Builders of component placement machines need a small drive for an axis inside the placement head, where room and moving mass are scarce. The product is a 30 W, 24 V three-phase servo motor with a position encoder and a pinion on its shaft. It makes short index moves both ways, all day, in air with some dust and oil mist.

The drive exists. It gives 17 V between lines, and up to 2.9 A rms, or 8.6 A at peak. It reads three RS-422 pairs: pole signals at power-up, then A, B and index. Its power plug has four poles and its encoder plug nine, both at 4.14 mm pitch.

One motor must suit two mounts:
- **Placement head:** a 26 mm bore, 1.5 mm deep, and four M2 screws on a 23 mm circle.
- **General mount:** a 20 h7 spigot at most 2.5 mm high, two M3 threads on a 28 mm circle, and a 5 h6 shaft reaching 16 mm.

In the head, the 25-tooth pinion (module 0.5, 20°) meets an 8 mm wide gear that starts 1.5 mm ahead of the seat. Fitters must be able to retighten the pinion with the motor in place.

The maker is a small-motor works with no machine for winding wire inside a finished stator.

| Target | Value |
|---|---|
| Volume | 10,000 a year |
| Torque | 0.095 N m continuous, 0.29 N m peak |
| Speed | 3,000 rpm rated, 5,000 rpm top |
| Cooling | 250 x 250 x 6 mm aluminium plate, air at 40 °C |
| Load on pinion | 44 N radial at mid-tooth, 15 N axial either way |
| Encoder | 2,048 pulses a turn |
| Cross-section | 30 mm square; lead exits up to 18 mm from the axis on one side |
| Length with pinion | 100 mm at most |
| Mass with leads | 230 g at most |
| Protection | IP40, shaft end excepted |
| Factory cost | under 90 US dollars |

**Design reasoning**

## What the pinion asks of the motor

The pinion's pitch radius is 6.25 mm. Rated torque puts 0.095 / 0.00625 = 15 N on the teeth, and peak torque 46 N. With the 20° pressure angle, the peak loads the shaft with 46 / cos 20° = 49 N, a little over the 44 N that the brief rates. I size the shaft for 49 N.

The drive's limits fix the winding: at least 0.29 / 8.6 = 0.034 N m per ampere, with enough voltage left at 5,000 rpm.

## Main choices

| Question | Chosen | Alternative | Why it loses |
|---|---|---|---|
| Torque | Pinion straight on the motor shaft | Smaller motor with a 3:1 stage | It must run at 15,000 rpm for the top speed, and adds length and tooth play |
| Stator | Star of teeth, open outward, pressed into a yoke | One-piece sheet with slots open at the bore | It needs winding from inside, which this works can't do, and the openings make the rotor cog |
| Two mounts | General face on the motor, plus an adapter | Head register on the front bracket | A 26 mm register overhangs a 25 mm frame, and the general mount would need another motor |
| Fixed bearing | Rear | Front | Length errors over 50 mm of shaft and housing would enter the encoder's gap |
| Encoder disc | 512 lines, four edges counted on each | 2,048 lines | At 7.4 mm radius the line pitch falls from 91 to 23 µm, so gap and centring get much tighter |

## Fitting torque into a 25 mm frame

The frame is 25 mm square. The M3 holes on their 28 mm circle then keep about 0.9 mm of wall at the drafted front face.

The magnet is 13 mm across and 31.5 mm long, in a 13.5 mm bore, so the gap is 0.25 mm. Rated torque asks for a gap shear of 0.095 / (2 x 4.18 x 10⁻⁶ m³) = 11 kPa.

Nine teeth face six poles. Each tooth carries 20 turns of 0.45 mm wire, and three coils in series make a phase. I estimate 0.036 N m per ampere hot, which gives 2.65 A rated and 8.1 A peak. Top speed at rated current should take about 14.5 V of the 17 V.

A phase holds 60 turns of about 77 mm, so its cold resistance is 0.0175 x 4.6 / 0.159 = 0.51 ohm. Hot, at about 0.64 ohm, the copper loses 3 x 2.65² x 0.64 = 13.5 W. Filled epoxy carries this to the housing, and the flange carries it to the mount.

The yoke is 0.04 mm larger than the 23 mm housing bore. Heating the housing by 160 °C opens the bore by 23 x 23.5 x 10⁻⁶ x 160 = 0.086 mm, so the stator drops in. A key in a corner channel sets its angle.

## Holding the shaft and the pinion

The front bearing is 5 x 13 x 4 mm and the rear one 4 x 11 x 4 mm. Mid-tooth lies 13.25 mm ahead of the front bearing's centre. At 44 N the 5 mm shaft sees 44 x 13.25 / 12.27 = 48 MPa in bending, and at the 49 N peak 53 MPa. Trebled for the sharp bearing shoulder it's 159 MPa, under hardened 420's fatigue limit of 400 MPa or so.

A spring retainer clamps the rear bearing with an estimated 70 N, or 36 N on the narrowest ring. Thrust and the front wave washer together push rearward with 15 + 8 = 23 N. The front outer ring slides, so heat can't jam the pair.

The pinion's nose stops on the front inner ring, which keeps its hub 0.4 mm clear of the spigot. An M2.5 set screw bears on a shaft flat. A slot in the adapter's face leads a hex key to it with the motor mounted.

## Keeping the encoder's gap

The disc hub stops on the rear inner ring, and the board stands on posts of the encoder base. That gives a 0.75 mm gap, where the detector accepts 0.4 to 1.1 mm. The disc has 0.3 mm of float on its hub, so it is centred by its tracks and then cemented. An error of 5 µm at 7.4 mm radius is 0.04°, about a fifth of a pulse.

## Pieces and processes

The cost aim decides the frame. An extrusion gives the housing its corner channels without milling. At 10,000 a year, die castings leave fits, faces, holes and a few slots to machine, where bar would lose much of its metal as chips. The castings need draft, and 0.3 mm of stock on machined faces.

| Pieces | Material | Process |
|---|---|---|
| Stator housing | Aluminium 6063-T6 | Extruded, sawn, bored, painted |
| Front and rear brackets | Aluminium A380 | Die cast, machined, painted |
| Adapter flange, encoder base | Aluminium A380 | Die cast, machined |
| Tooth and yoke sheets, 90 each | Electrical steel M270-35A | Stamped, baked into stacks |
| Slot liners and wedges, 9 each | PET film | Die cut, hot formed |
| End insulators, encoder cover, end lid | PBT-GF30 | Injection moulded |
| Coils, 9 | Self-bonding enamelled copper | Wound on a mandrel, baked |
| Ring board, encoder board | FR4 | Etched |
| Shaft | Stainless 420 | Turned, hardened, ground |
| Rotor core | Steel 11SMnPb30 | Turned |
| Balance rings, 2 | Brass C360 | Turned |
| Pinion | 42CrMo4 | Turned, hobbed, blackened |
| Disc hub | Aluminium 6061-T6 | Turned |
| Bearing retainer | Spring steel 301 | Stamped |
| Wire grommet, cable boot | NBR | Moulded |
| Labels, 2 | PET film | Die cut |

Bearings, magnet, code disc, emitter, connectors, terminals, washers and screws are bought.

## Two leads out of one side

Phases U, V and W are soldered into forked terminals on the ring board, and the potting anchors them. Earth goes to a lug on the rear bracket. All four wires leave through a grommet. The encoder lead leaves through a boot, and a cable tie behind the boot takes a pull.

## Assembly and service

1. Lay the liners in the star, fit the insulators, slide on the coils, press the star into the yoke and push in the wedges.
2. Shrink on the housing. Solder the ring board and leads, test and pot.
3. Bond, magnetise and balance the rotor, and press it into the rear bracket's bearing.
4. Join the rear end to the stator, add the front bracket and tighten two M2 tie screws.
5. Fit encoder base, hub, disc and board. Centre the disc by its tracks, and set the board on live signals.
6. Close the cover and lid with two screws, then fit the pinion, adapter and plugs.

The pinion and adapter can be changed in the field. The potted stator can't be repaired, and a new disc needs the alignment bench.

## Check against the brief

| Target | Verdict |
|---|---|
| Volume, 10,000 a year | Not shown: cycle times for 90,000 coils and 10,000 disc alignments must be worked out |
| Torque | To be tested; estimated at 2.65 A and 8.1 A |
| Speed | To be tested; 14.5 V estimated at 5,000 rpm |
| Cooling | To be tested; winding estimated at 85 °C |
| Radial load | Shaft met: 159 MPa at its notch against about 400; front bearing's life to be worked out at the 62 N that 49 N on the teeth gives it, then tested |
| Axial load | To be tested: retainer force rearward, the rear ring's press fit forward |
| Encoder | 512 x 4 = 2,048 edges of A and B; the buyer must confirm that these are the pulses meant |
| Cross-section | Met: 27 mm of 30; boot reaches 15.5 mm of 18 from the axis |
| Length | Met: 90 mm of 100 |
| Mass | Estimated at 208 g of 230; to be weighed |
| Both mounts, plugs | Met: 26 mm register, 1 mm high, M2 on 23 mm; 20 h7, M3 on 28 mm, 5 h6 x 16 mm; 4 and 9 poles at 4.14 mm. Open: the spigot's 2.5 mm needs a minus-only tolerance |
| Gear | Met: teeth run from 1.0 to 10.5 mm ahead of the seat, the gear from 1.5 to 9.5 |
| Retightening in place | To be tested: the slot is open, but a 1.3 mm hex key passes the head's seat by only 0.05 mm at its corners, so the screw must move rearward and the slot be cut deeper |
| IP40, dust, oil mist | To be tested; IP40 stops neither fine dust nor mist, so the encoder's joints may need seals |
| Cost | Not costed; served by the extrusion, the castings and the mandrel-wound coils |

These weak spots stay open:
- The rating depends on the cooling plate. A smaller bracket means less torque, and no sensor warns of an overheated winding. Unless the buyer confirms a thermal limit in the drive, one must be added.
- Peak torque exceeds the 44 N radial rating by about 5 N for short spells. The buyer's consent to 49 N isn't in yet.
- One set screw carries every reversal of the pinion. It gets thread-locking compound and needs an endurance test.
- The retainer works at an estimated 890 MPa, and its force depends on the bearing's width and the seat's depth: 0.05 mm too deep cuts 36 N to 22 N, below the 23 N push. The depth needs a tolerance, and the 301 a temper that yields well above 890 MPa.

design.py (build123d, millimetres) builds the pieces and their assembly, and ends with product, the parts list, where each made piece names the folder of its shop programs. Its other words: bodies: what moves as one, the first standing still; joins: how the copies of a body hold; joints: a tree, each at 0 in the pose drawn; flexible: thin and springy; cables: drawn only; order: each copy with the way it comes from, and how far; show: about six seconds of the product at work; stands: false if it is held, hung or bolted down; mounted: what a wall, door or bench holds; part_of: the larger machine; in_place: wound, tied or threaded where it sits; yearly: how many are made in a year; spec: the ratings, loads, sizes and flows of such a product; drives: what moves each axis; tools: tool points with their payload; tolerances: datums, sizes and fits that matter, by piece. Part 1 of 2:

FILE: design.py
"""Miniature AC servo motor, 30 W at 24 V, with an optical encoder, an adapter flange and a pinion.

Every piece is built about its own z axis, which is the shaft's and points to the rear; its x points to the
far side and its y up. Stations (..._AT) are measured along the shaft from the motor's mounting face.
"""
from functools import cache
from math import acos, copysign, cos, degrees, dist, hypot, pi, radians, sin, sqrt, tan

from build123d import *


# Frame
FRAME, FRAME_R = 25, 2
AXIS_HEIGHT = 19
HOUSING_AT, REAR_AT, COVER_AT, LID_AT, LENGTH = 7, 46.5, 50.5, 72, 74
PILOT_D, PILOT_H = 20, 2.5  # 20 h7 motor pilot
CORNER_CIRCLE = 28  # PCD 28: two M3 mounting holes and two tie screws
MOUNT_ANGLES, TIE_ANGLES = (135, 315), (45, 225)
RELIEF_D, RELIEF_ANGLE = 28.4, 40  # the two sloped corners of the front bracket
SPIGOT_H, FRONT_REGISTER, SPIGOT_BORE = 1.2, 22.6, 21.3
CHANNEL_W, EXTRUDED_BORE = 2.4, 22
REAR_FRAME = 25.3

# Fits and allowances
SLIP, SNUG, GLUE, PRESS, SHRINK_FIT, EASY, MOULDED = 0.01, 0.02, 0.04, 0.02, 0.04, 0.1, 0.3  # on the diameter
GROUND_FIT = 0.004  # over size for k5, under size for h6
SQUEEZE = 0.2  # on each rubber face that seals
LEAD_IN, EDGE = 0.3, 0.2
STOCK = 0.3  # on the machined faces of die castings
CAST_DRAFT, CORE_DRAFT, MOULD_DRAFT = 1.5, 4, 0.55  # the sides of flange, brackets and cover taper by these
TAP_DRILL = {1.6: 1.25, 2: 1.6, 2.5: 2.05, 3: 2.5}
PITCH = {1.6: 0.35, 2: 0.4, 2.5: 0.45, 3: 0.5}
CLEAR = {1.6: 1.8, 2: 2.4, 3: 3.4}
DRILL_POINT, CUT_D = 118, 40  # a turning cut runs out at CUT_D, past the corners

# Adapter flange
FLANGE, FLANGE_T, FLANGE_BORE = 27, 5.5, 16
REGISTER_D, REGISTER_H = 26, 1
FLANGE_CIRCLE, FLANGE_HOLES = 23, 4  # M2, tapped right through
RECESS_DEPTH = 2.7
KEYWAY_ANGLE, KEYWAY_W, KEYWAY_DEPTH = 340, 2.4, 2.7  # a hex key's way to the pinion's set screw, open when the motor is mounted
MOUNT_CBORE_D, MOUNT_CBORE = 5.8, 3.1

# Pinion and shaft
MODULE, TEETH, PRESSURE_ANGLE, BACKLASH = 0.5, 25, 20, 0.03  # they give the tips' 13.5
PINION_FACE, PINION_HUB = 9.5, 11
PINION_SCREW_AT, PINION_HUB_END, PINION_NOSE = 11.3, 13.1, 6.5  # two stations from the pinion's end, and the nose's diameter
SHAFT_D, SHAFT_OUT = 5, 16  # 5 h6 output shaft
FLAT_R, FLAT_L, FLAT_ANGLE = 2, 13, 310
COLLAR_D, CORE_SEAT_D, NECK_D, SHAFT_END_AT = 7, 6, 5.5, 61
CENTRE_HOLE = 1.4

# Bearings: bore, outside, width, inner ring's rim, outer ring's rim
FRONT_BEARING, REAR_BEARING = (5, 13, 4, 7.6, 10.8), (4, 11, 4, 6.2, 9.2)
FRONT_BEARING_AT, BASE_AT = 0, 54.6
NIP = 0.25  # the rear bearing stands proud of its seat and springs the retainer: 70 N, or 36 N on a ring 0.12 narrow (ISO 492)
SHIM_T, WAVE_GAP, WAVE_FREE, WAVE_T, WAVES = 0.2, 0.8, 1.2, 0.15, 3  # the shim is picked to set the gap
SHAFT_HOLE, BOSS_D, BOSS_END_AT, POCKET_FLOOR_AT = 7, 16, 4.6, 2.4
TIE_CBORE_D, TIE_CBORE = 4, 2.2

# Stator: a star of nine teeth takes ready-wound coils from outside, and is then pressed into its yoke
SLOTS, SHEETS, SHEET_T = 9, 90, 0.35
STATOR_D, YOKE_BORE, STATOR_BORE, STACK_AT = 23, 20.8, 13.5, 8.8
TOOTH_W, BRIDGE, SLOT_R, TIP_U, TIP_R = 1.8, 0.35, 0.26, 9.15, 1.5  # u runs outward along a tooth, v across it
TOOTH_ANGLE, KEY_W, KEY_TOP = 189, 2.1, 13
LINER_T, LINER_END_U, WEDGE_ANGLE = 0.075, 10.2, 29
INSULATOR_U, INSULATOR_T = 7.2, 1
COIL_PLAY, COIL_OVERHANG = 0.05, 0.2  # a baked coil slides on: it clears each liner, and runs straight past each end of the stack
PEG_END, PEG_W, PEG_L = 8.1, 1, 1
WIRE_D, WIRE_PITCH, FIRST_U = 0.45, 0.49, 7.5  # the pitch leaves room for the enamel and its bonding coat
LAYERS = ((0, 1, 2, 3, 4, 5), (4.5, 3.5, 2.5, 1.5), (1, 2, 3, 4), (4.5, 3.5, 2.5, 1.5), (3, 4))  # each layer's turns, in pitches from FIRST_U
LIFTS = (0, 0, 0, 0, 0, 0.4, 0.5, 0.1, 0.1, 0.3, 0.6, 0.4, 0.6, 0.8, 1.1, 0.8, 0.7, 1.1, 1.2)  # each turn's rear bend, over the crossings below it
TAIL_LIFT, TAIL_BEND = 4, 0.6
RING_D, RING_T, RING_AT = 20.6, 1, 45.6  # it stands 0.7 clear of the coils
TAIL_HOLE, TERMINAL_HOLE, TERMINAL_R = 0.7, 1, 9.2
TERMINAL_D, TERMINAL_H, FORK_W = 1.6, 2.2, 1
POTTING_AT, POTTING_END_AT, POTTING_D, POTTING_DRAFT, POTTING_GAP = 5, 47.3, 20.9, 4, 0.3
ANCHOR_W, ANCHOR_IN = 6.3, 7.4  # the block of resin round the terminals and the ends of U, V and W

# Rotor: six poles
MAGNET_D, MAGNET_BORE, MAGNET_GLUE = 13, 9, 0.2
BALANCE_D, BALANCE_T = 12.6, 2

# Rear bracket
REAR_FLOOR, DRUM_D, STEP_D, STEP_H, LIP_HOLE = 3.1, 22.5, 19.6, 1, 9.4
RETAINER_D, RETAINER_W, RETAINER_T, RETAINER_WINDOW = 18.2, 12.4, 0.45, 11.3
RETAINER_R, RETAINER_ANGLES = 7.3, (90, 270)
BASE_SCREW_R, BASE_ANGLES = 8, (0, 180)
EARTH_R, EARTH_ANGLE, LUG_TURN, LUG_T, LUG_L = 7.3, 124, 86, 0.3, 4.8
LID_SCREW_R = 13.5
NOTCH_OUT, NOTCH_IN = 9.4, 11.2  # the grommet's dovetail, at the outside and at the inside

# Encoder
BASE_D, BASE_RIM, BASE_DECK, BASE_BORE = 22, 0.8, 5.2, 9.8
RELIEF_W, RELIEF_H, HEAD_SLOT_W, BASE_CBORE = 13.2, 0.9, 4, 2.5
WINDOW_W, WINDOW_FLOOR, WINDOW_ANGLE = 2.4, 2, 135
POST_R, POST_D, POST_THREAD, POST_DRILLED = 11.6, 4.4, 5, 5.8
TRACK_R, EMITTER_D, EMITTER_ANGLE = 7.4, 3, 315
EMITTER_LEG_R, EMITTER_LEG, EMITTER_PITCH = 10.4, 0.4, 1.6
LEG_SLOT_ANGLES = (-8, 8)  # the slot fans out from the emitter's seat, so its bare legs stand clear of the earthed base
DISC_D, DISC_BORE, DISC_T, DISC_FLOAT = 18, 6, 0.8, 0.3  # the float lets it be centred by its tracks
DETECTOR_H, DISC_GAP = 0.9, 0.75  # the detector reads at gaps of 0.4 to 1.1
HUB_D, HUB_NOSE_D, HUB_NOSE, HUB_SCREW_AT = 9, 5.8, 1.4, 3.4
BOARD, BOARD_T, BOARD_R, BOARD_CUT, BOARD_AT, BOARD_HOLE = 21.2, 0.8, 2, 11.8, 62.8, 2.5  # the holes let it be shifted on the live signals
SOCKET_X, SOCKET_PINS, SOCKET_PITCH = 3, 9, 1  # Molex Pico-Clasp, side entry: its mouth faces the lead
SOCKET_D, SOCKET_W, SOCKET_H, PLUG_IN, PLUG_OUT = 5.35, 11, 3.7, 3.8, 1.8

# Cover and lid
COVER_W, COVER_WALL, LID_W, LID_R = 25.2, 1.2, 25.6, 2.3
GUIDE_R, GUIDE_W = 13.2, 2.2
LID_RING_H, LID_RING_T, COUNTERSINK_D = 1, 0.9, 4.6
RATING_LABEL, RATING_LABEL_AT, WARNING_LABEL, WARNING_LABEL_AT = (20.5, 12), 27, (20, 21), 61.2
LABEL_T, LABEL_R = 0.1, 1.2

# Leads
CORE_D, CORE_PITCH, CORES_AT, SLEEVE_D = 1.6, 2, 48.2, 6.4
GROMMET_OUT, GROMMET_W, APRON_L = 1.8, 11.4, 3.5
CABLE_D, SHRINK_D, SIGNAL_D = 4, 5.5, 0.6
BOOT_AT, BOOT_UP, BOOT_FLANGE, BOOT_OUT = 68.8, 2.5, 7, 3
BOOT_NOTCH, BOOT_FLANGE_T = 5.6, 1.2  # the lid presses the boot into a notch of the cover
STRAP_W, STRAP_T, STRAP_HEAD = 2.5, 1, 4.4  # the cable tie behind the boot
MARKER_D, MARKER_L = 9, 9
PLUG_PITCH, PLUG_L, PLUG_WALL, CAVITY_D, CONTACT_D = 4.14, 23.7, 2.75, 3, 1.8  # Mini Universal MATE-N-LOK
CRIMP_WALL = 0.3
MOTOR_PINS, PAIRS_APART = (4, 1, 2, 3), 2.3  # the plug's pins for earth, U, V, W; the wires lie in the sleeve as two pairs

STACK_L = SHEETS * SHEET_T
STACK_END_AT = STACK_AT + STACK_L
SLOT_ANGLE = 360 / SLOTS
HOUSING_L, REAR_T, COVER_L, LID_T = REAR_AT - HOUSING_AT, COVER_AT - REAR_AT, LID_AT - COVER_AT, LENGTH - LID_AT
HUB_AT = BASE_AT + NIP
REAR_BEARING_AT = HUB_AT - REAR_BEARING[2]
DRUM_END = BASE_AT - REAR_AT
SEAT_FLOOR_AT = FRONT_BEARING_AT - SHIM_T - WAVE_GAP
DISC_AT = BOARD_AT - DETECTOR_H - DISC_GAP - DISC_T
POST_H = BOARD_AT - BASE_AT
COVER_TAPER = tan(radians(MOULD_DRAFT))
BOOT_WALL_X = COVER_W / 2 - COVER_L * COVER_TAPER - COVER_WALL  # the inside of the near wall at the lid
BOOT_TIP = COVER_WALL + EASY + BOOT_OUT
GROMMET_IN_X = SPIGOT_BORE / 2
EARTH_Y, *PHASE_YS = [k * CORE_PITCH for k in (1.5, 0.5, -0.5, -1.5)]  # earth, U, V, W from the top
EARTH_AT = REAR_AT + REAR_FLOOR - CORE_D / 2  # the earth wire lies on the floor of the rear bracket's notch
PINION_L = SHAFT_OUT + FRONT_BEARING_AT


# ---------------------------------------------------------------- sketches and tools that several pieces share
def polar(r, angle):
    return r * cos(radians(angle)), r * sin(radians(angle))


def turn(point, angle):
    c, s = polar(1, angle)
    return point[0] * c - point[1] * s, point[0] * s + point[1] * c


def spots(r, angles, z=0):
    return [(*polar(r, a), z) for a in angles]


def half_section(profile):
    """The section of a round piece, from (diameter, z) corners."""
    with BuildSketch(Plane.XZ) as section:
        Polygon(*[(d / 2, z) for d, z in profile], align=None)
    return section.sketch


def ring_profile(bore, outside, length, inner_edge=0, outer_edge=0):
    """A ring from z = 0 with chamfered edges."""
    a, b = inner_edge, outer_edge
    corners = [(bore, a), (bore + 2 * a, 0), (outside - 2 * b, 0), (outside, b),
               (outside, length - b), (outside - 2 * b, length), (bore + 2 * a, length), (bore, length - a)]
    return list(dict.fromkeys(corners))


def drawn(d, depth, draft):
    """The diameter that is left of d after depth at this draft."""
    return d - 2 * depth * tan(radians(draft))


def blind_thread(size, thread, drilled):
    """The room of a blind tapped hole that runs down from z = 0."""
    core = TAP_DRILL[size]
    point = core / 2 / tan(radians(DRILL_POINT / 2))
    with BuildPart(mode=Mode.PRIVATE) as hole:
        revolve(half_section([(0, 0), (size, 0), (size, -thread), (core, -thread), (core, -drilled), (0, -drilled - point)]), Axis.Z)
    return hole.part


UP, DOWN = (Align.CENTER, Align.CENTER, Align.MIN), (Align.CENTER, Align.CENTER, Align.MAX)
OUTWARD = (Align.MIN, Align.CENTER)
OVER, SIDEWAYS, ON_TOP = Rot(X=180), Rot(Y=90), Rot(X=-90)


# ---------------------------------------------------------------- frame
FLANGE_FRONT = [(FLANGE_BORE, -FLANGE_T - REGISTER_H + LEAD_IN), (FLANGE_BORE + 2 * LEAD_IN, -FLANGE_T - REGISTER_H),
                (REGISTER_D - SNUG - 2 * EDGE, -FLANGE_T - REGISTER_H), (REGISTER_D - SNUG, -FLANGE_T - REGISTER_H + EDGE), (REGISTER_D - SNUG, -FLANGE_T)]
FLANGE_RECESS = [(PILOT_D + 2 * LEAD_IN, 0), (PILOT_D, -LEAD_IN), (PILOT_D, -RECESS_DEPTH), (FLANGE_BORE, -RECESS_DEPTH)]
FLANGE_ANGLES = [k * 360 / FLANGE_HOLES for k in range(FLANGE_HOLES)]


@cache
def flange_casting():
    """As it leaves the die, which parts at its front face."""
    parting, nose, bore, recess = -FLANGE_T - STOCK, -FLANGE_T - REGISTER_H - STOCK, FLANGE_BORE - 2 * STOCK, PILOT_D - 2 * STOCK
    with BuildPart() as casting:
        with BuildSketch(Plane.XY.offset(parting)):
            RectangleRounded(FLANGE, FLANGE, FRAME_R)
        extrude(amount=FLANGE_T + 2 * STOCK, taper=CAST_DRAFT)
        revolve(half_section([(0, nose), (REGISTER_D + STOCK, nose), (drawn(REGISTER_D + STOCK, -REGISTER_H, 2 * CORE_DRAFT), parting), (0, parting)]), Axis.Z)
        with BuildSketch(Plane.XZ):
            floor = STOCK - RECESS_DEPTH
            Polygon(*[(d / 2, z) for d, z in [(0, STOCK), (recess, STOCK), (drawn(recess, RECESS_DEPTH, CORE_DRAFT), floor), (bore, floor),
                                              (drawn(bore, floor - nose, CORE_DRAFT), nose), (0, nose)]], align=None)
            fillet(vertices().filter_by_position(Axis.Y, -RECESS_DEPTH, 0).sort_by(Axis.X)[-1], 0.6)
        revolve(axis=Axis.Z, mode=Mode.SUBTRACT)
    return casting.part


def make_flange():
    """The bright adapter on the motor's pilot; z = 0 is the motor's face."""
    nose = -FLANGE_T - REGISTER_H
    with BuildPart() as flange:
        add(flange_casting())
        revolve(half_section([(0, 1), (CUT_D, 1), (CUT_D, 0), *FLANGE_RECESS, *FLANGE_FRONT, (CUT_D, -FLANGE_T), (CUT_D, nose - 1), (0, nose - 1)]), Axis.Z, mode=Mode.SUBTRACT)
        with Locations(*spots(CORNER_CIRCLE / 2, MOUNT_ANGLES, -FLANGE_T + MOUNT_CBORE)):
            Cylinder(MOUNT_CBORE_D / 2, FLANGE_T, align=DOWN, mode=Mode.SUBTRACT)
            Cylinder(CLEAR[3] / 2, FLANGE_T, align=UP, mode=Mode.SUBTRACT)
        with Locations(*spots(FLANGE_CIRCLE / 2, FLANGE_ANGLES)):
            Hole(2 / 2)
        with BuildSketch(Plane.XY.offset(nose)):
            with Locations(Rot(Z=KEYWAY_ANGLE)):
                Rectangle(FLANGE, KEYWAY_W, align=OUTWARD)
        extrude(amount=KEYWAY_DEPTH, mode=Mode.SUBTRACT)
    return flange.part


SPIGOT_END_AT = HOUSING_AT + SPIGOT_H
FRONT_PILOT = [(PILOT_D - SLIP - 2 * LEAD_IN, -PILOT_H), (PILOT_D - SLIP, -PILOT_H + LEAD_IN), (PILOT_D - SLIP, 0)]
FRONT_SPIGOT = [(FRONT_REGISTER - SNUG - 2 * EDGE, SPIGOT_END_AT), (FRONT_REGISTER - SNUG, SPIGOT_END_AT - EDGE), (FRONT_REGISTER - SNUG, HOUSING_AT)]
FRONT_SEAT = [(FRONT_BEARING[1] + SLIP + 2 * LEAD_IN, BOSS_END_AT), (FRONT_BEARING[1] + SLIP, BOSS_END_AT - LEAD_IN),
              (FRONT_BEARING[1] + SLIP, SEAT_FLOOR_AT), (SHAFT_HOLE, SEAT_FLOOR_AT)]


@cache
def front_bracket_casting():
    """As it leaves the die, which parts at its rear face."""
    parting, top, nose = HOUSING_AT + STOCK, SPIGOT_END_AT + STOCK, -PILOT_H - STOCK
    seat = FRONT_BEARING[1] - 2 * STOCK
    with BuildPart() as casting:
        with BuildSketch(Plane.XY.offset(parting)):
            RectangleRounded(FRAME, FRAME, FRAME_R)
        extrude(amount=-parting - STOCK, taper=CAST_DRAFT)
        for angle in TIE_ANGLES:
            slope = Plane(origin=(*polar(RELIEF_D / 2, angle), 0), z_dir=(*polar(cos(radians(RELIEF_ANGLE)), angle), -sin(radians(RELIEF_ANGLE))))
            split(bisect_by=slope, keep=Keep.BOTTOM)
        with BuildSketch(Plane.XZ):
            root = drawn(PILOT_D + 2 * STOCK, -PILOT_H, CORE_DRAFT) / 2
            Polygon((0, nose), (PILOT_D / 2 + STOCK, nose), (root, -STOCK), (root + 1, -STOCK), (root + 1, 1), (0, 1), align=None)
            fillet(vertices().group_by(Axis.Y)[1].sort_by(Axis.X)[0], 0.6)
        revolve(axis=Axis.Z)
        revolve(half_section([(0, top), (FRONT_REGISTER + 2 * STOCK, top), (drawn(FRONT_REGISTER + 2 * STOCK, -SPIGOT_H, CORE_DRAFT), parting), (0, parting)]), Axis.Z)
        # The core: a ring pocket round the bearing's boss, the seat and the shaft's hole
        with BuildSketch(Plane.XZ):
            Polygon(*[(d / 2, z) for d, z in [
                (0, top), (SPIGOT_BORE, top), (drawn(SPIGOT_BORE, top - POCKET_FLOOR_AT, CORE_DRAFT), POCKET_FLOOR_AT),
                (drawn(BOSS_D, POCKET_FLOOR_AT - BOSS_END_AT, CORE_DRAFT), POCKET_FLOOR_AT), (BOSS_D, BOSS_END_AT), (seat, BOSS_END_AT),
                (drawn(seat, BOSS_END_AT - SEAT_FLOOR_AT, CORE_DRAFT), SEAT_FLOOR_AT + STOCK), (SHAFT_HOLE - 2 * STOCK, SEAT_FLOOR_AT + STOCK),
                (drawn(SHAFT_HOLE - 2 * STOCK, PILOT_H, CORE_DRAFT), nose), (0, nose)]], align=None)
            fillet([v for v in vertices() if abs(v.Y - POCKET_FLOOR_AT) < 1e-6], 0.8)
            fillet(vertices().filter_by_position(Axis.Y, SEAT_FLOOR_AT, 0).sort_by(Axis.X)[-1], 0.8)
        revolve(axis=Axis.Z, mode=Mode.SUBTRACT)
    return casting.part


def make_front_bracket():
    """Carries the pilot and the sliding seat of the front bearing; z = 0 is the motor's face."""
    with BuildPart() as bracket:
        add(front_bracket_casting())
        revolve(half_section([(0, -PILOT_H), *FRONT_PILOT, (CUT_D, 0), (CUT_D, -PILOT_H - 1), (0, -PILOT_H - 1)]), Axis.Z, mode=Mode.SUBTRACT)
        revolve(half_section([(0, SPIGOT_END_AT), *FRONT_SPIGOT, (CUT_D, HOUSING_AT), (CUT_D, SPIGOT_END_AT + 1), (0, SPIGOT_END_AT + 1)]), Axis.Z, mode=Mode.SUBTRACT)
        revolve(half_section([(0, BOSS_END_AT), *FRONT_SEAT, (SHAFT_HOLE, -PILOT_H), (0, -PILOT_H)]), Axis.Z, mode=Mode.SUBTRACT)
        with Locations(*spots(CORNER_CIRCLE / 2, MOUNT_ANGLES)):
            Cylinder(3 / 2, HOUSING_AT, align=UP, mode=Mode.SUBTRACT)
        with Locations(*spots(CORNER_CIRCLE / 2, TIE_ANGLES)):
            Cylinder(2 / 2, HOUSING_AT, align=UP, mode=Mode.SUBTRACT)
    return bracket.part


HOUSING_BORE = [(STATOR_D + 2 * EDGE, HOUSING_L), (STATOR_D, HOUSING_L - EDGE), (STATOR_D, STACK_AT - HOUSING_AT),
                (FRONT_REGISTER, STACK_AT - HOUSING_AT), (FRONT_REGISTER, LEAD_IN), (FRONT_REGISTER + 2 * LEAD_IN, 0)]


def housing_section():
    """The extrusion: a channel in each corner takes a screw or the stator's key."""
    with BuildSketch() as section:
        RectangleRounded(FRAME, FRAME, FRAME_R)
        Circle(EXTRUDED_BORE / 2, mode=Mode.SUBTRACT)
        for angle in (TIE_ANGLES[0], MOUNT_ANGLES[0]):
            SlotCenterToCenter(CORNER_CIRCLE, CHANNEL_W, rotation=angle, mode=Mode.SUBTRACT)
        fillet([v for v in vertices() if abs(hypot(v.X, v.Y) - EXTRUDED_BORE / 2) < 1e-6], 0.4)
    return section.sketch


def make_housing():
    with BuildPart() as housing:
        extrude(housing_section(), HOUSING_L)
        revolve(half_section([(0, HOUSING_L), *HOUSING_BORE, (0, 0)]), Axis.Z, mode=Mode.SUBTRACT)
    return housing.part


REAR_SPIGOT = [(STATOR_D - SNUG - 2 * EDGE, -SPIGOT_H), (STATOR_D - SNUG, -SPIGOT_H + EDGE), (STATOR_D - SNUG, 0)]
REAR_DRUM = [(STEP_D - SNUG - 2 * LEAD_IN, DRUM_END), (STEP_D - SNUG, DRUM_END - LEAD_IN), (STEP_D - SNUG, DRUM_END - STEP_H),
             (DRUM_D - 2 * LEAD_IN, DRUM_END - STEP_H), (DRUM_D, DRUM_END - STEP_H - LEAD_IN), (DRUM_D, REAR_T)]
REAR_SEAT = [(REAR_BEARING[1] + 2 * LEAD_IN, DRUM_END), (REAR_BEARING[1], DRUM_END - LEAD_IN), (REAR_BEARING[1], REAR_BEARING_AT - REAR_AT),
             (LIP_HOLE, REAR_BEARING_AT - REAR_AT), (LIP_HOLE, REAR_FLOOR)]


def dovetail(reach=0):
    """The plan of the notch that holds the motor wires' grommet in the near wall."""
    outer, inner = -REAR_FRAME / 2 - reach, -GROMMET_IN_X + reach
    slope = (NOTCH_IN - NOTCH_OUT) / (REAR_FRAME - 2 * GROMMET_IN_X)
    a, b = NOTCH_OUT / 2 - reach * slope, NOTCH_IN / 2 + reach * slope
    return [(outer, -a), (inner, -b), (inner, b), (outer, a)]


@cache
def rear_bracket_casting():
    """As it leaves the die, which parts at its front face."""
    nose, top, step = -SPIGOT_H - STOCK, DRUM_END + STOCK, DRUM_END - STEP_H + STOCK
    seat = REAR_BEARING[1] - 2 * STOCK
    with BuildPart() as casting:
        with BuildSketch(Plane.XY.offset(-STOCK)):
            RectangleRounded(REAR_FRAME, REAR_FRAME, FRAME_R)
        extrude(amount=REAR_T + 2 * STOCK, taper=CAST_DRAFT)
        revolve(half_section([(0, nose), (STATOR_D + 2 * STOCK, nose), (drawn(STATOR_D + 2 * STOCK, -SPIGOT_H, CORE_DRAFT), -STOCK), (0, -STOCK)]), Axis.Z)
        revolve(half_section([(0, top), (STEP_D + 2 * STOCK, top), (drawn(STEP_D + 2 * STOCK, -STEP_H, CORE_DRAFT), step), (DRUM_D + 2 * STOCK, step),
                              (drawn(DRUM_D + 2 * STOCK, REAR_T - step, CORE_DRAFT), REAR_T), (0, REAR_T)]), Axis.Z)
        # The chamber for the ring board and the wires
        with BuildSketch(Plane.XZ):
            Polygon((0, nose), (drawn(SPIGOT_BORE, nose - 1, CORE_DRAFT) / 2, nose), (drawn(SPIGOT_BORE, REAR_FLOOR - 1, CORE_DRAFT) / 2, REAR_FLOOR), (0, REAR_FLOOR), align=None)
            fillet(vertices().group_by(Axis.Y)[-1].sort_by(Axis.X)[-1], 0.8)
        revolve(axis=Axis.Z, mode=Mode.SUBTRACT)
        with BuildSketch(Plane.XY.offset(REAR_FLOOR)):
            Polygon(*dovetail(0.5), align=None)
            Polygon(*dovetail(0.5)[1:3], (0, 0), align=None)
        extrude(amount=nose - REAR_FLOOR, taper=-CAST_DRAFT, mode=Mode.SUBTRACT)
        floor = REAR_BEARING_AT - REAR_AT + STOCK
        revolve(half_section([(0, top), (seat, top), (drawn(seat, top - floor, CORE_DRAFT), floor), (LIP_HOLE - 2 * STOCK, floor),
                              (drawn(LIP_HOLE - 2 * STOCK, floor - REAR_FLOOR, CORE_DRAFT), REAR_FLOOR), (0, REAR_FLOOR)]), Axis.Z, mode=Mode.SUBTRACT)
    return casting.part


def make_rear_bracket():
    """Holds the fixed bearing and centres the encoder and its cover; z = 0 lies on the housing."""
    with BuildPart() as bracket:
        add(rear_bracket_casting())
        revolve(half_section([(0, -SPIGOT_H), *REAR_SPIGOT, (CUT_D, 0), (CUT_D, -SPIGOT_H - 1), (0, -SPIGOT_H - 1)]), Axis.Z, mode=Mode.SUBTRACT)
        revolve(half_section([(0, DRUM_END), *REAR_DRUM, (CUT_D, REAR_T), (CUT_D, DRUM_END + 1), (0, DRUM_END + 1)]), Axis.Z, mode=Mode.SUBTRACT)
        revolve(half_section([(0, DRUM_END), *REAR_SEAT, (0, REAR_FLOOR)]), Axis.Z, mode=Mode.SUBTRACT)
        with Locations(*spots(CORNER_CIRCLE / 2, TIE_ANGLES, REAR_T)):
            CounterBoreHole(CLEAR[2] / 2, TIE_CBORE_D / 2, TIE_CBORE)
        with Locations(*spots(LID_SCREW_R, MOUNT_ANGLES), *spots(BASE_SCREW_R, BASE_ANGLES)):
            Hole(2 / 2)
        with Locations(*spots(RETAINER_R, RETAINER_ANGLES), polar(EARTH_R, EARTH_ANGLE)):
            Hole(1.6 / 2)
    return bracket.part


def make_retainer():
    """A flat spring frame: its ends are screwed down, and its two side bars press on the rear bearing's outer ring"""
    with BuildPart() as retainer:
        with BuildSketch():
            Circle(RETAINER_D / 2)
            Rectangle(RETAINER_W, 2 * RETAINER_D, mode=Mode.INTERSECT)
            fillet([v for v in vertices() if abs(abs(v.X) - RETAINER_W / 2) < 1e-6], 1)
            RectangleRounded(LIP_HOLE, RETAINER_WINDOW, 1.5, mode=Mode.SUBTRACT)
            with Locations(*spots(RETAINER_R, RETAINER_ANGLES)):
                Circle(CLEAR[1.6] / 2, mode=Mode.SUBTRACT)
        extrude(amount=RETAINER_T)
    return retainer.part


# ---------------------------------------------------------------- stator
TOOTH_ANGLES = [TOOTH_ANGLE + k * SLOT_ANGLE for k in range(SLOTS)]
KEY_ANGLE = MOUNT_ANGLES[1] - TOOTH_ANGLE
SADDLE_R = TOOTH_W / 2 + LINER_T
WEDGE_R = YOKE_BORE / 2 - LINER_T


def slot_wall(inset=0, reach=LINER_END_U):
    """The corners of the slot that is centred on +x: down one tooth, across the bridge and up the next."""
    half, flank = SLOT_ANGLE / 2, TOOTH_W / 2 + inset
    root = (STATOR_BORE / 2 + BRIDGE + inset - flank * sin(radians(half))) / cos(radians(half))
    side = [turn((u, flank), -half) for u in (reach, root)]
    return [*side, *[(x, -y) for x, y in reversed(side)]]


def slot_sketch(inset=0):
    """A slot, open to the outside."""
    with BuildSketch(mode=Mode.PRIVATE) as slot:
        Polygon(*slot_wall(inset, STATOR_D / 2), align=None)
        fillet(vertices().group_by(Axis.X)[0], SLOT_R - inset)
    return slot.sketch


@cache
def make_lamination():
    """One sheet of the tooth star, a tooth on +x. Thin bridges close the slots at the bore, so the rotor hardly cogs."""
    with BuildPart() as sheet:
        with BuildSketch():
            Circle(TIP_U)
            with PolarLocations(TIP_U, SLOTS):
                Circle(TIP_R + PRESS / 2)
            with PolarLocations(0, SLOTS, SLOT_ANGLE / 2):
                add(slot_sketch(), mode=Mode.SUBTRACT)
            Circle(STATOR_BORE / 2, mode=Mode.SUBTRACT)
        extrude(amount=SHEET_T)
    return sheet.part


@cache
def make_yoke_lamination():
    """One sheet of the yoke, with a seat for each tooth's round tip; its key clocks it in a channel of the housing."""
    with BuildPart() as sheet:
        with BuildSketch():
            Circle((STATOR_D + SHRINK_FIT) / 2)
            with Locations(Rot(Z=KEY_ANGLE)):
                RectangleRounded(KEY_TOP, KEY_W, 0.4, align=OUTWARD)
            Circle(YOKE_BORE / 2, mode=Mode.SUBTRACT)
            with PolarLocations(TIP_U, SLOTS):
                Circle(TIP_R, mode=Mode.SUBTRACT)
        extrude(amount=SHEET_T)
    return sheet.part


@cache
def make_slot_liner():
    """Polyester film, folded to the slot's wall."""
    outer, inner = slot_wall(), slot_wall(LINER_T)
    with BuildPart() as liner:
        with BuildSketch():
            Polygon(*outer, *reversed(inner), align=None)
            for corners, radius in ((outer, SLOT_R), (inner, SLOT_R - LINER_T)):
                fillet([v for v in vertices() if any(dist((v.X, v.Y), c) < 1e-6 for c in corners[1:-1])], radius)
        extrude(amount=STACK_L)
    return liner.part


@cache
def make_slot_wedge():
    """A strip of the same film between the coils and the yoke."""
    with BuildPart() as wedge:
        with BuildSketch():
            Circle(YOKE_BORE / 2)
            Circle(WEDGE_R, mode=Mode.SUBTRACT)
            Polygon((0, 0), polar(YOKE_BORE, -WEDGE_ANGLE / 2), polar(YOKE_BORE, WEDGE_ANGLE / 2), align=None, mode=Mode.INTERSECT)
        extrude(amount=STACK_L)
    return wedge.part


def insulator(posts):
    """Covers one end of the tooth star (z = 0): a saddle on each tooth keeps the coil's end off the iron, and a peg in each slot holds the liner down."""
    slot_floor = STATOR_BORE / 2 + BRIDGE + LINER_T
    with BuildPart() as end:
        with BuildSketch():
            RegularPolygon(INSULATOR_U, SLOTS, major_radius=False, rotation=SLOT_ANGLE / 2)
        extrude(amount=INSULATOR_T)
        with BuildPart(mode=Mode.PRIVATE) as saddle:
            with BuildSketch(Plane.YZ.offset(STATOR_BORE / 2 - 1)):
                Circle(SADDLE_R)
            extrude(amount=LINER_END_U - STATOR_BORE / 2 + 1)
            split(bisect_by=Plane.XY)
        with PolarLocations(0, SLOTS):
            add(saddle.part)
        with BuildSketch():
            with PolarLocations(0, SLOTS, SLOT_ANGLE / 2):
                Rectangle(PEG_END, PEG_W, align=OUTWARD)
            Circle(STATOR_BORE / 2 + EASY, mode=Mode.SUBTRACT)
        extrude(amount=posts, taper=MOULD_DRAFT)
        with PolarLocations(slot_floor + SNUG, SLOTS, SLOT_ANGLE / 2):
            Box(PEG_END - slot_floor - SNUG, PEG_W, PEG_L, align=(Align.MIN, Align.CENTER, Align.MAX))
        Hole(STATOR_BORE / 2)
    return end.part


@cache
def make_front_insulator():
    return insulator(INSULATOR_T)


@cache
def make_rear_insulator():
    """Its nine posts carry the ring board."""
    return insulator(RING_AT - STACK_END_AT)


FIRST_V, TAIL_END = SADDLE_R + COIL_PLAY + WIRE_PITCH / 2, RING_AT + RING_T - STACK_AT
COIL_TAILS = [(FIRST_U, -FIRST_V), (FIRST_U, FIRST_V)]


def coil_runs():
    """The straight runs of a coil in the order of winding, as (u, v, front end, rear end); z = 0 is the stack's front face.
    Each layer lies in the grooves of the one below."""
    turns = [(FIRST_U + place * WIRE_PITCH, FIRST_V + layer * WIRE_PITCH * sin(radians(60))) for layer, places in enumerate(LAYERS) for place in places]
    crossings = [TAIL_END, *(STACK_L + COIL_OVERHANG + lift for lift in LIFTS), STACK_L + TAIL_LIFT - TAIL_BEND]
    return [(u, side * v, -COIL_OVERHANG, crossings[k + (side > 0)]) for k, (u, v) in enumerate(turns) for side in (-1, 1)]


def end_tail():
    """The corners of the wire's end, which is laid over the coil toward the bore and rises into the ring board."""
    last, over = coil_runs()[-1][:2], STACK_L + TAIL_LIFT
    return [(*last, STACK_L), (*last, over), (*COIL_TAILS[1], over), (*COIL_TAILS[1], TAIL_END)]


@cache
def make_coil():
    """Twenty turns of self-bonding enamelled wire, wound and baked on a mandrel; it sits on the tooth on +x."""
    runs = coil_runs()
    with BuildPart() as coil:
        with BuildLine() as wire:
            for k, ((u, v, front, rear), after) in enumerate(zip(runs, runs[1:])):
                start, end, way = (front, rear, 1) if k % 2 else (rear, front, -1)
                Line((u, v, start), (u, v, end))
                TangentArc((u, v, end), (*after[:2], end), tangent=(0, 0, way))
            FilletPolyline(runs[-1][:3], *end_tail()[1:], radius=TAIL_BEND)
        with BuildSketch(Plane.XY.offset(TAIL_END)):
            with Locations(COIL_TAILS[0]):
                Circle(WIRE_D / 2)
        sweep(path=wire.wire())
    return coil.part


TERMINALS = [(-sqrt(TERMINAL_R ** 2 - y ** 2), y) for y in PHASE_YS]


@cache
def make_ring_board():
    """Links the eighteen coil ends in star, and carries the three terminals."""
    with BuildPart() as board:
        with BuildSketch():
            Circle(RING_D / 2)
            Circle(STATOR_BORE / 2, mode=Mode.SUBTRACT)
            with Locations(*[turn(tail, a) for a in TOOTH_ANGLES for tail in COIL_TAILS]):
                Circle(TAIL_HOLE / 2, mode=Mode.SUBTRACT)
            with Locations(*TERMINALS):
                Circle(TERMINAL_HOLE / 2, mode=Mode.SUBTRACT)
        extrude(amount=RING_T)
    return board.part


def coil_room():
    """What a coil and its tails take up in the potting. The resin soaks in between the turns too"""
    inner, top = FIRST_U - WIRE_D / 2, coil_runs()[-1][1] + WIRE_D / 2
    slope, web = tan(radians(SLOT_ANGLE / 2)), EASY / 2
    side = [(inner, inner * slope - web), ((top + web) / slope, top), (sqrt(WEDGE_R ** 2 - top ** 2), top), (LINER_END_U, top / 2)]
    with BuildPart(mode=Mode.PRIVATE) as room:
        with BuildSketch(Plane.XY.offset(-COIL_OVERHANG)):
            Polygon(*side, *[(u, -v) for u, v in reversed(side)], align=None)
        extrude(amount=STACK_L + 2 * COIL_OVERHANG + max(LIFTS))
        for z, way in ((-COIL_OVERHANG, -1), (STACK_L + COIL_OVERHANG + max(LIFTS), 1)):
            with BuildSketch(Plane.XY.offset(z)):
                Polygon((inner, 0), *side, (LINER_END_U, 0), align=None)
            revolve(axis=Axis((0, 0, z), (way, 0, 0)), revolution_arc=180)
        with BuildSketch(Plane.XY.offset(STACK_L)):
            with BuildLine():
                Line(*[corner[:2] for corner in end_tail()[1:3]])
            trace(line_width=WIRE_D)
        extrude(amount=TAIL_LIFT + WIRE_D / 2)
        with Locations(*[(*tail, STACK_L) for tail in COIL_TAILS]):
            Cylinder(TAIL_HOLE / 2, TAIL_END - STACK_L, align=UP)
        with Locations(end_tail()[0]):
            Cylinder(WIRE_D / 2, TAIL_LIFT + WIRE_D / 2, align=UP)
    return room.part


def make_potting():
    """Epoxy, cast in the housing round a mandrel, with the corner channels plugged; z = 0 is the motor's face.
    It fills the slots, carries the coils' heat to the housing, covers every live joint and anchors U, V and W."""
    spigot = REAR_AT - SPIGOT_H - POTTING_GAP
    with BuildPart() as resin:
        revolve(half_section([(STATOR_BORE, POTTING_AT), (drawn(POTTING_D, STACK_AT - POTTING_AT, POTTING_DRAFT), POTTING_AT), (POTTING_D, STACK_AT), (STATOR_BORE, STACK_AT)]), Axis.Z)
        revolve(half_section([(STATOR_BORE, STACK_END_AT), (STATOR_D, STACK_END_AT), (STATOR_D, spigot), (POTTING_D + EASY, spigot),
                              (POTTING_D, POTTING_END_AT), (STATOR_BORE, POTTING_END_AT)]), Axis.Z)
        with BuildSketch(Plane.XY.offset(STACK_AT)):
            with PolarLocations(0, SLOTS, TOOTH_ANGLE + SLOT_ANGLE / 2):
                add(slot_sketch(LINER_T))
            Circle(WEDGE_R, mode=Mode.INTERSECT)
        extrude(amount=STACK_L)
        with BuildSketch(Plane.XY.offset(spigot)):
            with Locations((-GROMMET_IN_X, PHASE_YS[1])):
                Rectangle(GROMMET_IN_X - ANCHOR_IN, ANCHOR_W, align=OUTWARD)
        extrude(amount=REAR_AT + REAR_FLOOR - POTTING_GAP - spigot)
        with Locations((0, 0, STACK_AT)):
            with PolarLocations(0, SLOTS, TOOTH_ANGLE):
                add(coil_room(), mode=Mode.SUBTRACT)
        with Locations(Pos(Z=STACK_AT) * Rot(Z=TOOTH_ANGLE) * OVER):
            add(make_front_insulator(), mode=Mode.SUBTRACT)
        with Locations(Pos(Z=STACK_END_AT) * Rot(Z=TOOTH_ANGLE)):
            add(make_rear_insulator(), mode=Mode.SUBTRACT)
        with Locations((0, 0, RING_AT)):
            Cylinder(RING_D / 2, RING_T, align=UP, mode=Mode.SUBTRACT)
            with Locations(*[(*place, RING_T) for place in TERMINALS]):
                Cylinder(TERMINAL_D / 2, TERMINAL_H, align=UP, mode=Mode.SUBTRACT)
        with Locations(*[Pos(*place, CORES_AT) * SIDEWAYS for place in TERMINALS]):
            Cylinder((CORE_D - SNUG) / 2, FRAME / 2, align=DOWN, mode=Mode.SUBTRACT)
    return resin.part


# ---------------------------------------------------------------- rotor
def shaft_steps():
    """The shaft's lands from the output end, as (diameter, from, to)."""
    seat_from, seat_to = STACK_AT - BALANCE_T, STACK_END_AT + BALANCE_T
    front_shoulder = FRONT_BEARING_AT + FRONT_BEARING[2]
    return [(SHAFT_D - GROUND_FIT, -SHAFT_OUT, FRONT_BEARING_AT), (SHAFT_D + GROUND_FIT, FRONT_BEARING_AT, front_shoulder), (COLLAR_D, front_shoulder, seat_from),
            (CORE_SEAT_D - GLUE, seat_from, seat_to), (NECK_D, seat_to, REAR_BEARING_AT),
            (REAR_BEARING[0] + GROUND_FIT, REAR_BEARING_AT, HUB_AT), (REAR_BEARING[0] - SLIP, HUB_AT, SHAFT_END_AT)]


def make_shaft():
    steps = shaft_steps()
    centre_depth = CENTRE_HOLE / 2 / tan(radians(30))
    corners = [(d, z) for d, *ends in steps for z in ends]
    with BuildPart() as shaft:
        revolve(half_section([(0, -SHAFT_OUT + centre_depth), (CENTRE_HOLE, -SHAFT_OUT), *corners, (CENTRE_HOLE, SHAFT_END_AT), (0, SHAFT_END_AT - centre_depth)]), Axis.Z)
        rims = edges().filter_by(GeomType.CIRCLE)
        chamfer([e for e in rims for d, z in (corners[0], corners[-1]) if abs(e.radius - d / 2) < 1e-6 and abs(e.arc_center.Z - z) < 1e-6], LEAD_IN)
        rims = edges().filter_by(GeomType.CIRCLE)
        chamfer([e for e in rims if abs(e.radius - steps[3][0] / 2) < 1e-6 and abs(e.arc_center.Z - steps[3][2]) < 1e-6], EDGE)
        with Locations((FLAT_R, 0, -SHAFT_OUT)):
            Box(SHAFT_D, SHAFT_D, FLAT_L, align=(Align.MIN, Align.CENTER, Align.MIN), mode=Mode.SUBTRACT)
    return shaft.part


ROTOR_CORE = ring_profile(CORE_SEAT_D, MAGNET_BORE - MAGNET_GLUE, STACK_L, LEAD_IN, LEAD_IN)
BALANCE_RING = ring_profile(CORE_SEAT_D, BALANCE_D, BALANCE_T, LEAD_IN, EDGE)


def make_rotor_core():
    """The magnet's back iron"""
    with BuildPart() as core:
        revolve(half_section(ROTOR_CORE), Axis.Z)
    return core.part


def make_balance_ring():
    """Shuts in the magnet, and gives stock for balancing"""
    with BuildPart() as ring:
        revolve(half_section(BALANCE_RING), Axis.Z)
    return ring.part


PINION_TIP_D = MODULE * (TEETH + 2)
PINION_OUTSIDE = [(PINION_NOSE - EDGE, PINION_L), (PINION_NOSE, PINION_L - EDGE / 2), (PINION_NOSE, PINION_HUB_END), (PINION_HUB - 2 * EDGE, PINION_HUB_END),
                  (PINION_HUB, PINION_HUB_END - EDGE), (PINION_HUB, PINION_FACE), (PINION_TIP_D - 2 * LEAD_IN, PINION_FACE),
                  (PINION_TIP_D, PINION_FACE - LEAD_IN), (PINION_TIP_D, LEAD_IN), (PINION_TIP_D - 2 * LEAD_IN, 0)]


def tooth_gap():
    """The gap between two involute teeth, centred on +x."""
    pitch_r = MODULE * TEETH / 2
    base_r, root_r, outer_r = pitch_r * cos(radians(PRESSURE_ANGLE)), pitch_r - 1.25 * MODULE, pitch_r + 1.2 * MODULE

    def involute(r):
        return tan(acos(base_r / r)) - acos(base_r / r)

    def flank(r, side):
        return polar(r, side * degrees((pi * MODULE / 2 + BACKLASH) / (2 * pitch_r) + involute(max(r, base_r)) - involute(pitch_r)))

    radii = [base_r + (outer_r - base_r) * (k / 4) ** 1.5 for k in range(5)]
    with BuildSketch(mode=Mode.PRIVATE) as gap:
        with BuildLine():
            for side in (1, -1):
                Line(flank(root_r, side), flank(base_r, side))
                Spline(*[flank(r, side) for r in radii])
            ThreePointArc(flank(root_r, 1), (root_r, 0), flank(root_r, -1))
            Line(flank(outer_r, 1), flank(outer_r, -1))
        make_face()
    return gap.sketch


def make_pinion():
    """A spur pinion; its set screw comes in from +x at the shaft's flat.
    Its nose stops on the front bearing's inner ring, so the hub stays 0.4 clear of the pilot"""
    with BuildPart() as pinion:
        revolve(half_section([*PINION_OUTSIDE, (SHAFT_D + 2 * EDGE, 0), (SHAFT_D, EDGE), (SHAFT_D, PINION_L - EDGE), (SHAFT_D + 2 * EDGE, PINION_L)]), Axis.Z)
        with BuildSketch():
            with PolarLocations(0, TEETH, 180 / TEETH):
                add(tooth_gap())
        extrude(amount=PINION_FACE, mode=Mode.SUBTRACT)
        with BuildSketch(Plane.YZ):
            with Locations((0, PINION_SCREW_AT)):
                Circle(2.5 / 2)
        extrude(amount=PINION_HUB, mode=Mode.SUBTRACT)
    return pinion.part


# ---------------------------------------------------------------- encoder
BASE_REGISTER = [(STEP_D + 2 * EDGE, -BASE_RIM), (STEP_D, -BASE_RIM + EDGE), (STEP_D, 0)]


@cache
def encoder_base_casting():
    """As it leaves the die, which parts at its rim."""
    rim, deck = -BASE_RIM - STOCK, BASE_DECK
    with BuildPart() as casting:
        revolve(half_section([(0, rim), (drawn(BASE_D, rim - deck, CAST_DRAFT), rim), (BASE_D, deck), (0, deck)]), Axis.Z)
        with Locations(*spots(POST_R, TIE_ANGLES, rim)):
            Cone(drawn(POST_D, rim - POST_H, CAST_DRAFT) / 2, POST_D / 2, POST_H + STOCK - rim, align=UP)
        register = STEP_D - 2 * STOCK
        revolve(half_section([(0, rim), (register, rim), (drawn(register, BASE_RIM, CORE_DRAFT), -STOCK), (0, -STOCK)]), Axis.Z, mode=Mode.SUBTRACT)
        # Room for the bearing retainer, the disc's hub and the retainer's screw heads
        with BuildSketch(Plane.XY.offset(-STOCK)):
            Circle(drawn(register, BASE_RIM, CORE_DRAFT) / 2)
            Rectangle(RELIEF_W, BASE_D, mode=Mode.INTERSECT)
        extrude(amount=RELIEF_H + STOCK, taper=CORE_DRAFT, mode=Mode.SUBTRACT)
        with BuildSketch(Plane.XY.offset(RELIEF_H)):
            Circle(BASE_BORE / 2)
            SlotCenterToCenter(2 * RETAINER_R - 0.4, HEAD_SLOT_W, rotation=RETAINER_ANGLES[0])
            fillet([v for v in vertices() if abs(abs(v.X) - HEAD_SLOT_W / 2) < 1e-6 and abs(v.Y) < BASE_BORE / 2], 0.8)
        extrude(amount=deck - RELIEF_H, taper=-CAST_DRAFT * 2, mode=Mode.SUBTRACT)
        # The key's way to the hub's set screw
        with BuildSketch(Plane.XY.offset(WINDOW_FLOOR)):
            with Locations(Rot(Z=WINDOW_ANGLE)):
                Rectangle(BASE_D, WINDOW_W, align=OUTWARD)
        extrude(amount=deck - WINDOW_FLOOR, taper=-CORE_DRAFT, mode=Mode.SUBTRACT)
    return casting.part


def make_encoder_base():
    """Carries the emitter and the board; z = 0 lies on the rear bracket."""
    with BuildPart() as base:
        add(encoder_base_casting())
        revolve(half_section([(0, 0), *reversed(BASE_REGISTER), (CUT_D, -BASE_RIM), (CUT_D, -BASE_RIM - 1), (0, -BASE_RIM - 1)]), Axis.Z, mode=Mode.SUBTRACT)
        split(bisect_by=Plane.XY.offset(POST_H), keep=Keep.BOTTOM)
        # The emitter's seat, and the slot for its legs
        with BuildSketch(Plane.XY.offset(WINDOW_FLOOR)):
            with PolarLocations(TRACK_R, 1, EMITTER_ANGLE):
                Circle((EMITTER_D + EASY) / 2)
                for angle in LEG_SLOT_ANGLES:
                    Rectangle(TRACK_R, WINDOW_W, rotation=angle, align=OUTWARD)
        extrude(amount=BASE_DECK, mode=Mode.SUBTRACT)
        with Locations(*spots(BASE_SCREW_R, BASE_ANGLES, BASE_DECK)):
            CounterBoreHole(CLEAR[2] / 2, TIE_CBORE_D / 2, BASE_CBORE)
        with Locations(*spots(POST_R, TIE_ANGLES, POST_H)):
            add(blind_thread(2, POST_THREAD, POST_DRILLED), mode=Mode.SUBTRACT)
    return base.part


HUB_L = DISC_AT + DISC_T - HUB_AT
HUB_OUTSIDE = [(DISC_BORE - DISC_FLOAT - 2 * EDGE, HUB_L), (DISC_BORE - DISC_FLOAT, HUB_L - EDGE), (DISC_BORE - DISC_FLOAT, HUB_L - DISC_T), (HUB_D, HUB_L - DISC_T),
               (HUB_D, HUB_NOSE), (HUB_NOSE_D, HUB_NOSE), (HUB_NOSE_D, 0)]


def make_disc_hub():
    """Its nose stops on the rear bearing's inner ring, which sets the disc's gap; the disc is cemented on its shoulder."""
    bore = REAR_BEARING[0]
    with BuildPart() as hub:
        revolve(half_section([*HUB_OUTSIDE, (bore + 2 * EDGE, 0), (bore, EDGE), (bore, HUB_L)]), Axis.Z)
        with BuildSketch(Plane.YZ):
            with Locations((0, HUB_SCREW_AT)):
                Circle(2 / 2)
        extrude(amount=HUB_D, mode=Mode.SUBTRACT)
    return hub.part


EMITTER_PADS = [turn((EMITTER_LEG_R, side * EMITTER_PITCH / 2), EMITTER_ANGLE) for side in (-1, 1)]


def encoder_board_outline():
    with BuildSketch(mode=Mode.PRIVATE) as outline:
        RectangleRounded(BOARD, BOARD, BOARD_R)
        Rectangle(2 * BOARD_CUT, 2 * BOARD, rotation=MOUNT_ANGLES[0], mode=Mode.INTERSECT)
    return outline.sketch

def make_encoder_board():
    """Detector and selector face the disc; line driver, timer and socket face the lid."""
    with BuildPart() as board:
        with BuildSketch():
            add(encoder_board_outline())
            with Locations(*spots(POST_R, TIE_ANGLES)):
                Circle(BOARD_HOLE / 2, mode=Mode.SUBTRACT)
            with Locations(*EMITTER_PADS):
                Circle(TAIL_HOLE / 2, mode=Mode.SUBTRACT)
        extrude(amount=BOARD_T)
    return board.part


# ---------------------------------------------------------------- cover, grommets and labels
def cover_room(z):
    """The cover's inside at z: two corners are filled out to guide the lid's screws"""
    less = z * COVER_TAPER
    width = COVER_W - 2 * COVER_WALL - 2 * less
    with BuildSketch(Plane.XY.offset(z)) as room:
        RectangleRounded(width, width, FRAME_R - COVER_WALL)
        Rectangle(2 * (GUIDE_R - less), 2 * COVER_W, rotation=MOUNT_ANGLES[0], mode=Mode.INTERSECT)
        fillet([v for v in vertices() if v.X * v.Y < 0], COVER_WALL)
        SlotCenterToCenter(2 * LID_SCREW_R, GUIDE_W + 2 * (COVER_L * COVER_TAPER - less), rotation=MOUNT_ANGLES[0])
    return room.sketch


def make_cover():
    """A square sleeve round the encoder, with the boot's notch in its rear edge."""
    with BuildPart() as cover:
        with BuildSketch():
            RectangleRounded(COVER_W, COVER_W, FRAME_R)
        extrude(amount=COVER_L, taper=MOULD_DRAFT)
        loft([cover_room(0), cover_room(COVER_L)], ruled=True, mode=Mode.SUBTRACT)
        with BuildSketch(Plane.YZ):
            with Locations((BOOT_UP, BOOT_AT - COVER_AT)):
                Circle(BOOT_NOTCH / 2)
                Rectangle(BOOT_NOTCH, BOOT_FLANGE, align=(Align.CENTER, Align.MIN))
        extrude(amount=-COVER_W, mode=Mode.SUBTRACT)
    return cover.part


def make_lid():
    ring_d = 2 * BOOT_WALL_X - MOULDED
    with BuildPart() as lid:
        with BuildSketch():
            RectangleRounded(LID_W, LID_W, LID_R)
        extrude(amount=LID_T, taper=1)
        fillet(edges().group_by(Axis.Z)[-1], 0.4)
        # A ring centres it in the cover, and stops short of the boot whichever way round it is put
        with BuildSketch():
            Circle(ring_d / 2)
            Circle(ring_d / 2 - LID_RING_T, mode=Mode.SUBTRACT)
            with Locations((-LID_W / 2, BOOT_UP), (LID_W / 2, -BOOT_UP)):
                Rectangle(LID_W, BOOT_FLANGE + 2, mode=Mode.SUBTRACT)
        extrude(amount=-LID_RING_H, taper=2)
        with Locations(*spots(LID_SCREW_R, MOUNT_ANGLES, LID_T)):
            CounterSinkHole(GUIDE_W / 2, COUNTERSINK_D / 2, counter_sink_angle=90)
    return lid.part


def make_boot():
    """Grips the encoder lead, which leaves along +z; z = 0 is the inside of the cover's wall.
    At its free size: the notch squeezes its neck, and the lid the flat on +x."""
    neck, outside = BOOT_NOTCH + 2 * SQUEEZE, COVER_WALL + EASY
    with BuildPart() as boot:
        revolve(half_section([(0, -BOOT_FLANGE_T), (BOOT_FLANGE, -BOOT_FLANGE_T), (BOOT_FLANGE, -EASY), (neck, -EASY), (neck, outside),
                              (BOOT_FLANGE, outside), (BOOT_FLANGE, outside + BOOT_FLANGE_T), (SHRINK_D, BOOT_TIP), (0, BOOT_TIP)]), Axis.Z)
        with BuildSketch(Plane.XY.offset(-BOOT_FLANGE_T)):
            Rectangle(BOOT_FLANGE / 2, neck, align=OUTWARD)
        extrude(amount=BOOT_FLANGE_T + outside)
        Hole(CABLE_D / 2)
    return boot.part


def wire_ways():
    """The grommet's section at the wires, seen along them: holes for U, V and W, and a groove for earth that is open to the rear."""
    with BuildSketch(Plane.YZ, mode=Mode.PRIVATE) as ways:
        with Locations(*[(y, CORES_AT - REAR_AT) for y in PHASE_YS]):
            Circle(CORE_D / 2)
        with Locations((EARTH_Y, EARTH_AT - REAR_AT)):
            Circle(CORE_D / 2)
            Rectangle(CORE_D, CORE_D, align=(Align.CENTER, Align.MIN))
    return ways.sketch


def make_grommet():
    """It is threaded on U, V and W and bonded to the potting; an apron lies on the housing. It is built at its free size;
    the rear bracket slides over it, lays the earth wire in its groove and squeezes it on the housing's end."""
    with BuildPart() as grommet:
        with BuildSketch(Plane.XY.offset(-2 * SQUEEZE)):
            Polygon(*[(x, y + copysign(SQUEEZE, y)) for x, y in dovetail()], align=None)
        extrude(amount=REAR_FLOOR + 2 * SQUEEZE)
        with BuildSketch(Plane.XY.offset(-APRON_L)):
            with Locations((-REAR_FRAME / 2, 0)):
                Rectangle(GROMMET_OUT, GROMMET_W, align=(Align.MAX, Align.CENTER))
            fillet(vertices().group_by(Axis.X)[0], 1)
        extrude(amount=REAR_FLOOR + APRON_L)
        extrude(wire_ways(), -FRAME, mode=Mode.SUBTRACT)
    return grommet.part


def label(size):
    with BuildPart() as film:
        with BuildSketch():
            RectangleRounded(*size, LABEL_R)
        extrude(amount=LABEL_T)
    return film.part


def make_rating_label():
    return label(RATING_LABEL)


def make_warning_label():
    return label(WARNING_LABEL)


# ---------------------------------------------------------------- bought parts
def plain_ring(*sizes):
    with BuildPart() as ring:
        revolve(half_section(ring_profile(*sizes)), Axis.Z)
    return ring.part


def ball_track(bearing, play=0):
    bore, outside, width, _, _ = bearing
    with BuildPart(mode=Mode.PRIVATE) as track:
        with Locations((0, 0, width / 2)):
            Torus((bore + outside) / 4, (outside - bore) / 8 + play)
    return track.part


def make_inner_ring(bearing):
    bore, _, width, rim, _ = bearing
    with BuildPart() as ring:
        revolve(half_section(ring_profile(bore, rim, width, EDGE)), Axis.Z)
        add(ball_track(bearing, SNUG), mode=Mode.SUBTRACT)
    return ring.part


def make_outer_ring(bearing):
    """With its balls and both shields."""
    _, outside, width, inner_rim, rim = bearing
    with BuildPart() as ring:
        revolve(half_section(ring_profile(rim, outside, width, 0, EDGE)), Axis.Z)
        with BuildSketch(Plane.XY.offset(LEAD_IN)):
            Circle(rim / 2)
            Circle((inner_rim + EASY) / 2, mode=Mode.SUBTRACT)
        extrude(amount=width - 2 * LEAD_IN)
        add(ball_track(bearing))
    return ring.part


def make_wave_washer():
    """At its free height: the gap presses it flatter."""
    rise = (WAVE_FREE - WAVE_T) / 2
    steps = [k * 360 / (8 * WAVES) for k in range(8 * WAVES)]
    rims = [Edge.make_spline([Vector(*polar(d / 2, a), rise * cos(radians(WAVES * a)) - WAVE_T / 2) for a in steps], periodic=True)
            for d in (FRONT_BEARING[4] - 0.4, FRONT_BEARING[1] - 0.5)]
    with BuildPart() as washer:
        add(Solid.extrude(Face.make_surface_from_curves(*rims), (0, 0, WAVE_T)))
    return washer.part


HEADS = {"ISO4762": {2: (3.8, 2, 1.5), 3: (5.5, 3, 2.5)}, "ISO7045": {1.6: (3.2, 1.3, 1.6), 2: (4, 1.6, 2)},
         "ISO10642": {2: (4.5, 1.24, 1.3)}, "ISO4026": {2: (2, 0, 0.9), 2.5: (2.5, 0, 1.3)}}  # head across, head high, key or recess


@cache
def make_screw(standard, d, length):
    head, high, key = HEADS[standard][d]
    tip = [(d, -length + 0.12 * d), (0.76 * d, -length), (0, -length)]
    top = high if standard in ("ISO4762", "ISO7045") else 0
    shape = {"ISO4762": [(head - 0.2 * high, high), (head, 0.9 * high), (head, 0), (d, 0)],
             "ISO7045": [(0.6 * head, high), (head, 0.45 * high), (head, 0), (d, 0)],
             "ISO10642": [(head, 0), (d, -high)], "ISO4026": [(d, 0)]}[standard]
    with BuildPart() as screw:
        revolve(half_section([(0, top), *shape, *tip]), Axis.Z)
        with BuildSketch(Plane.XY.offset(top)):
            if standard == "ISO7045":
                Rectangle(key, key / 4)
                Rectangle(key / 4, key)
            else:
                RegularPolygon(key / 2, 6, major_radius=False)
        extrude(amount=-(0.55 * high or 1.1), mode=Mode.SUBTRACT)
    return screw.part


def make_earth_lug():
    """A ring terminal; its barrel points along +x."""
    with BuildPart() as lug:
        with BuildSketch():
            Circle(1.7)
            Rectangle(LUG_L, 1.6, align=OUTWARD)
            Circle(CLEAR[1.6] / 2, mode=Mode.SUBTRACT)
        extrude(amount=LUG_T)
        with BuildSketch(Plane.YZ.offset(LUG_L)):
            with Locations((0, 1)):
                Circle(1)
                Circle(0.7, mode=Mode.SUBTRACT)
        extrude(amount=-2.4)
    return lug.part


def make_cable_tie():
    """Drawn tight round the encoder lead, its tail cut off; its head takes a pull on the lead."""
    with BuildPart() as tie:
        Cylinder(CABLE_D / 2 + STRAP_T, STRAP_W)
        with Locations((0, -CABLE_D / 2)):
            Box(STRAP_HEAD, STRAP_HEAD - STRAP_T, STRAP_HEAD, align=(Align.CENTER, Align.MAX, Align.CENTER))
        Hole(CABLE_D / 2)
    return tie.part
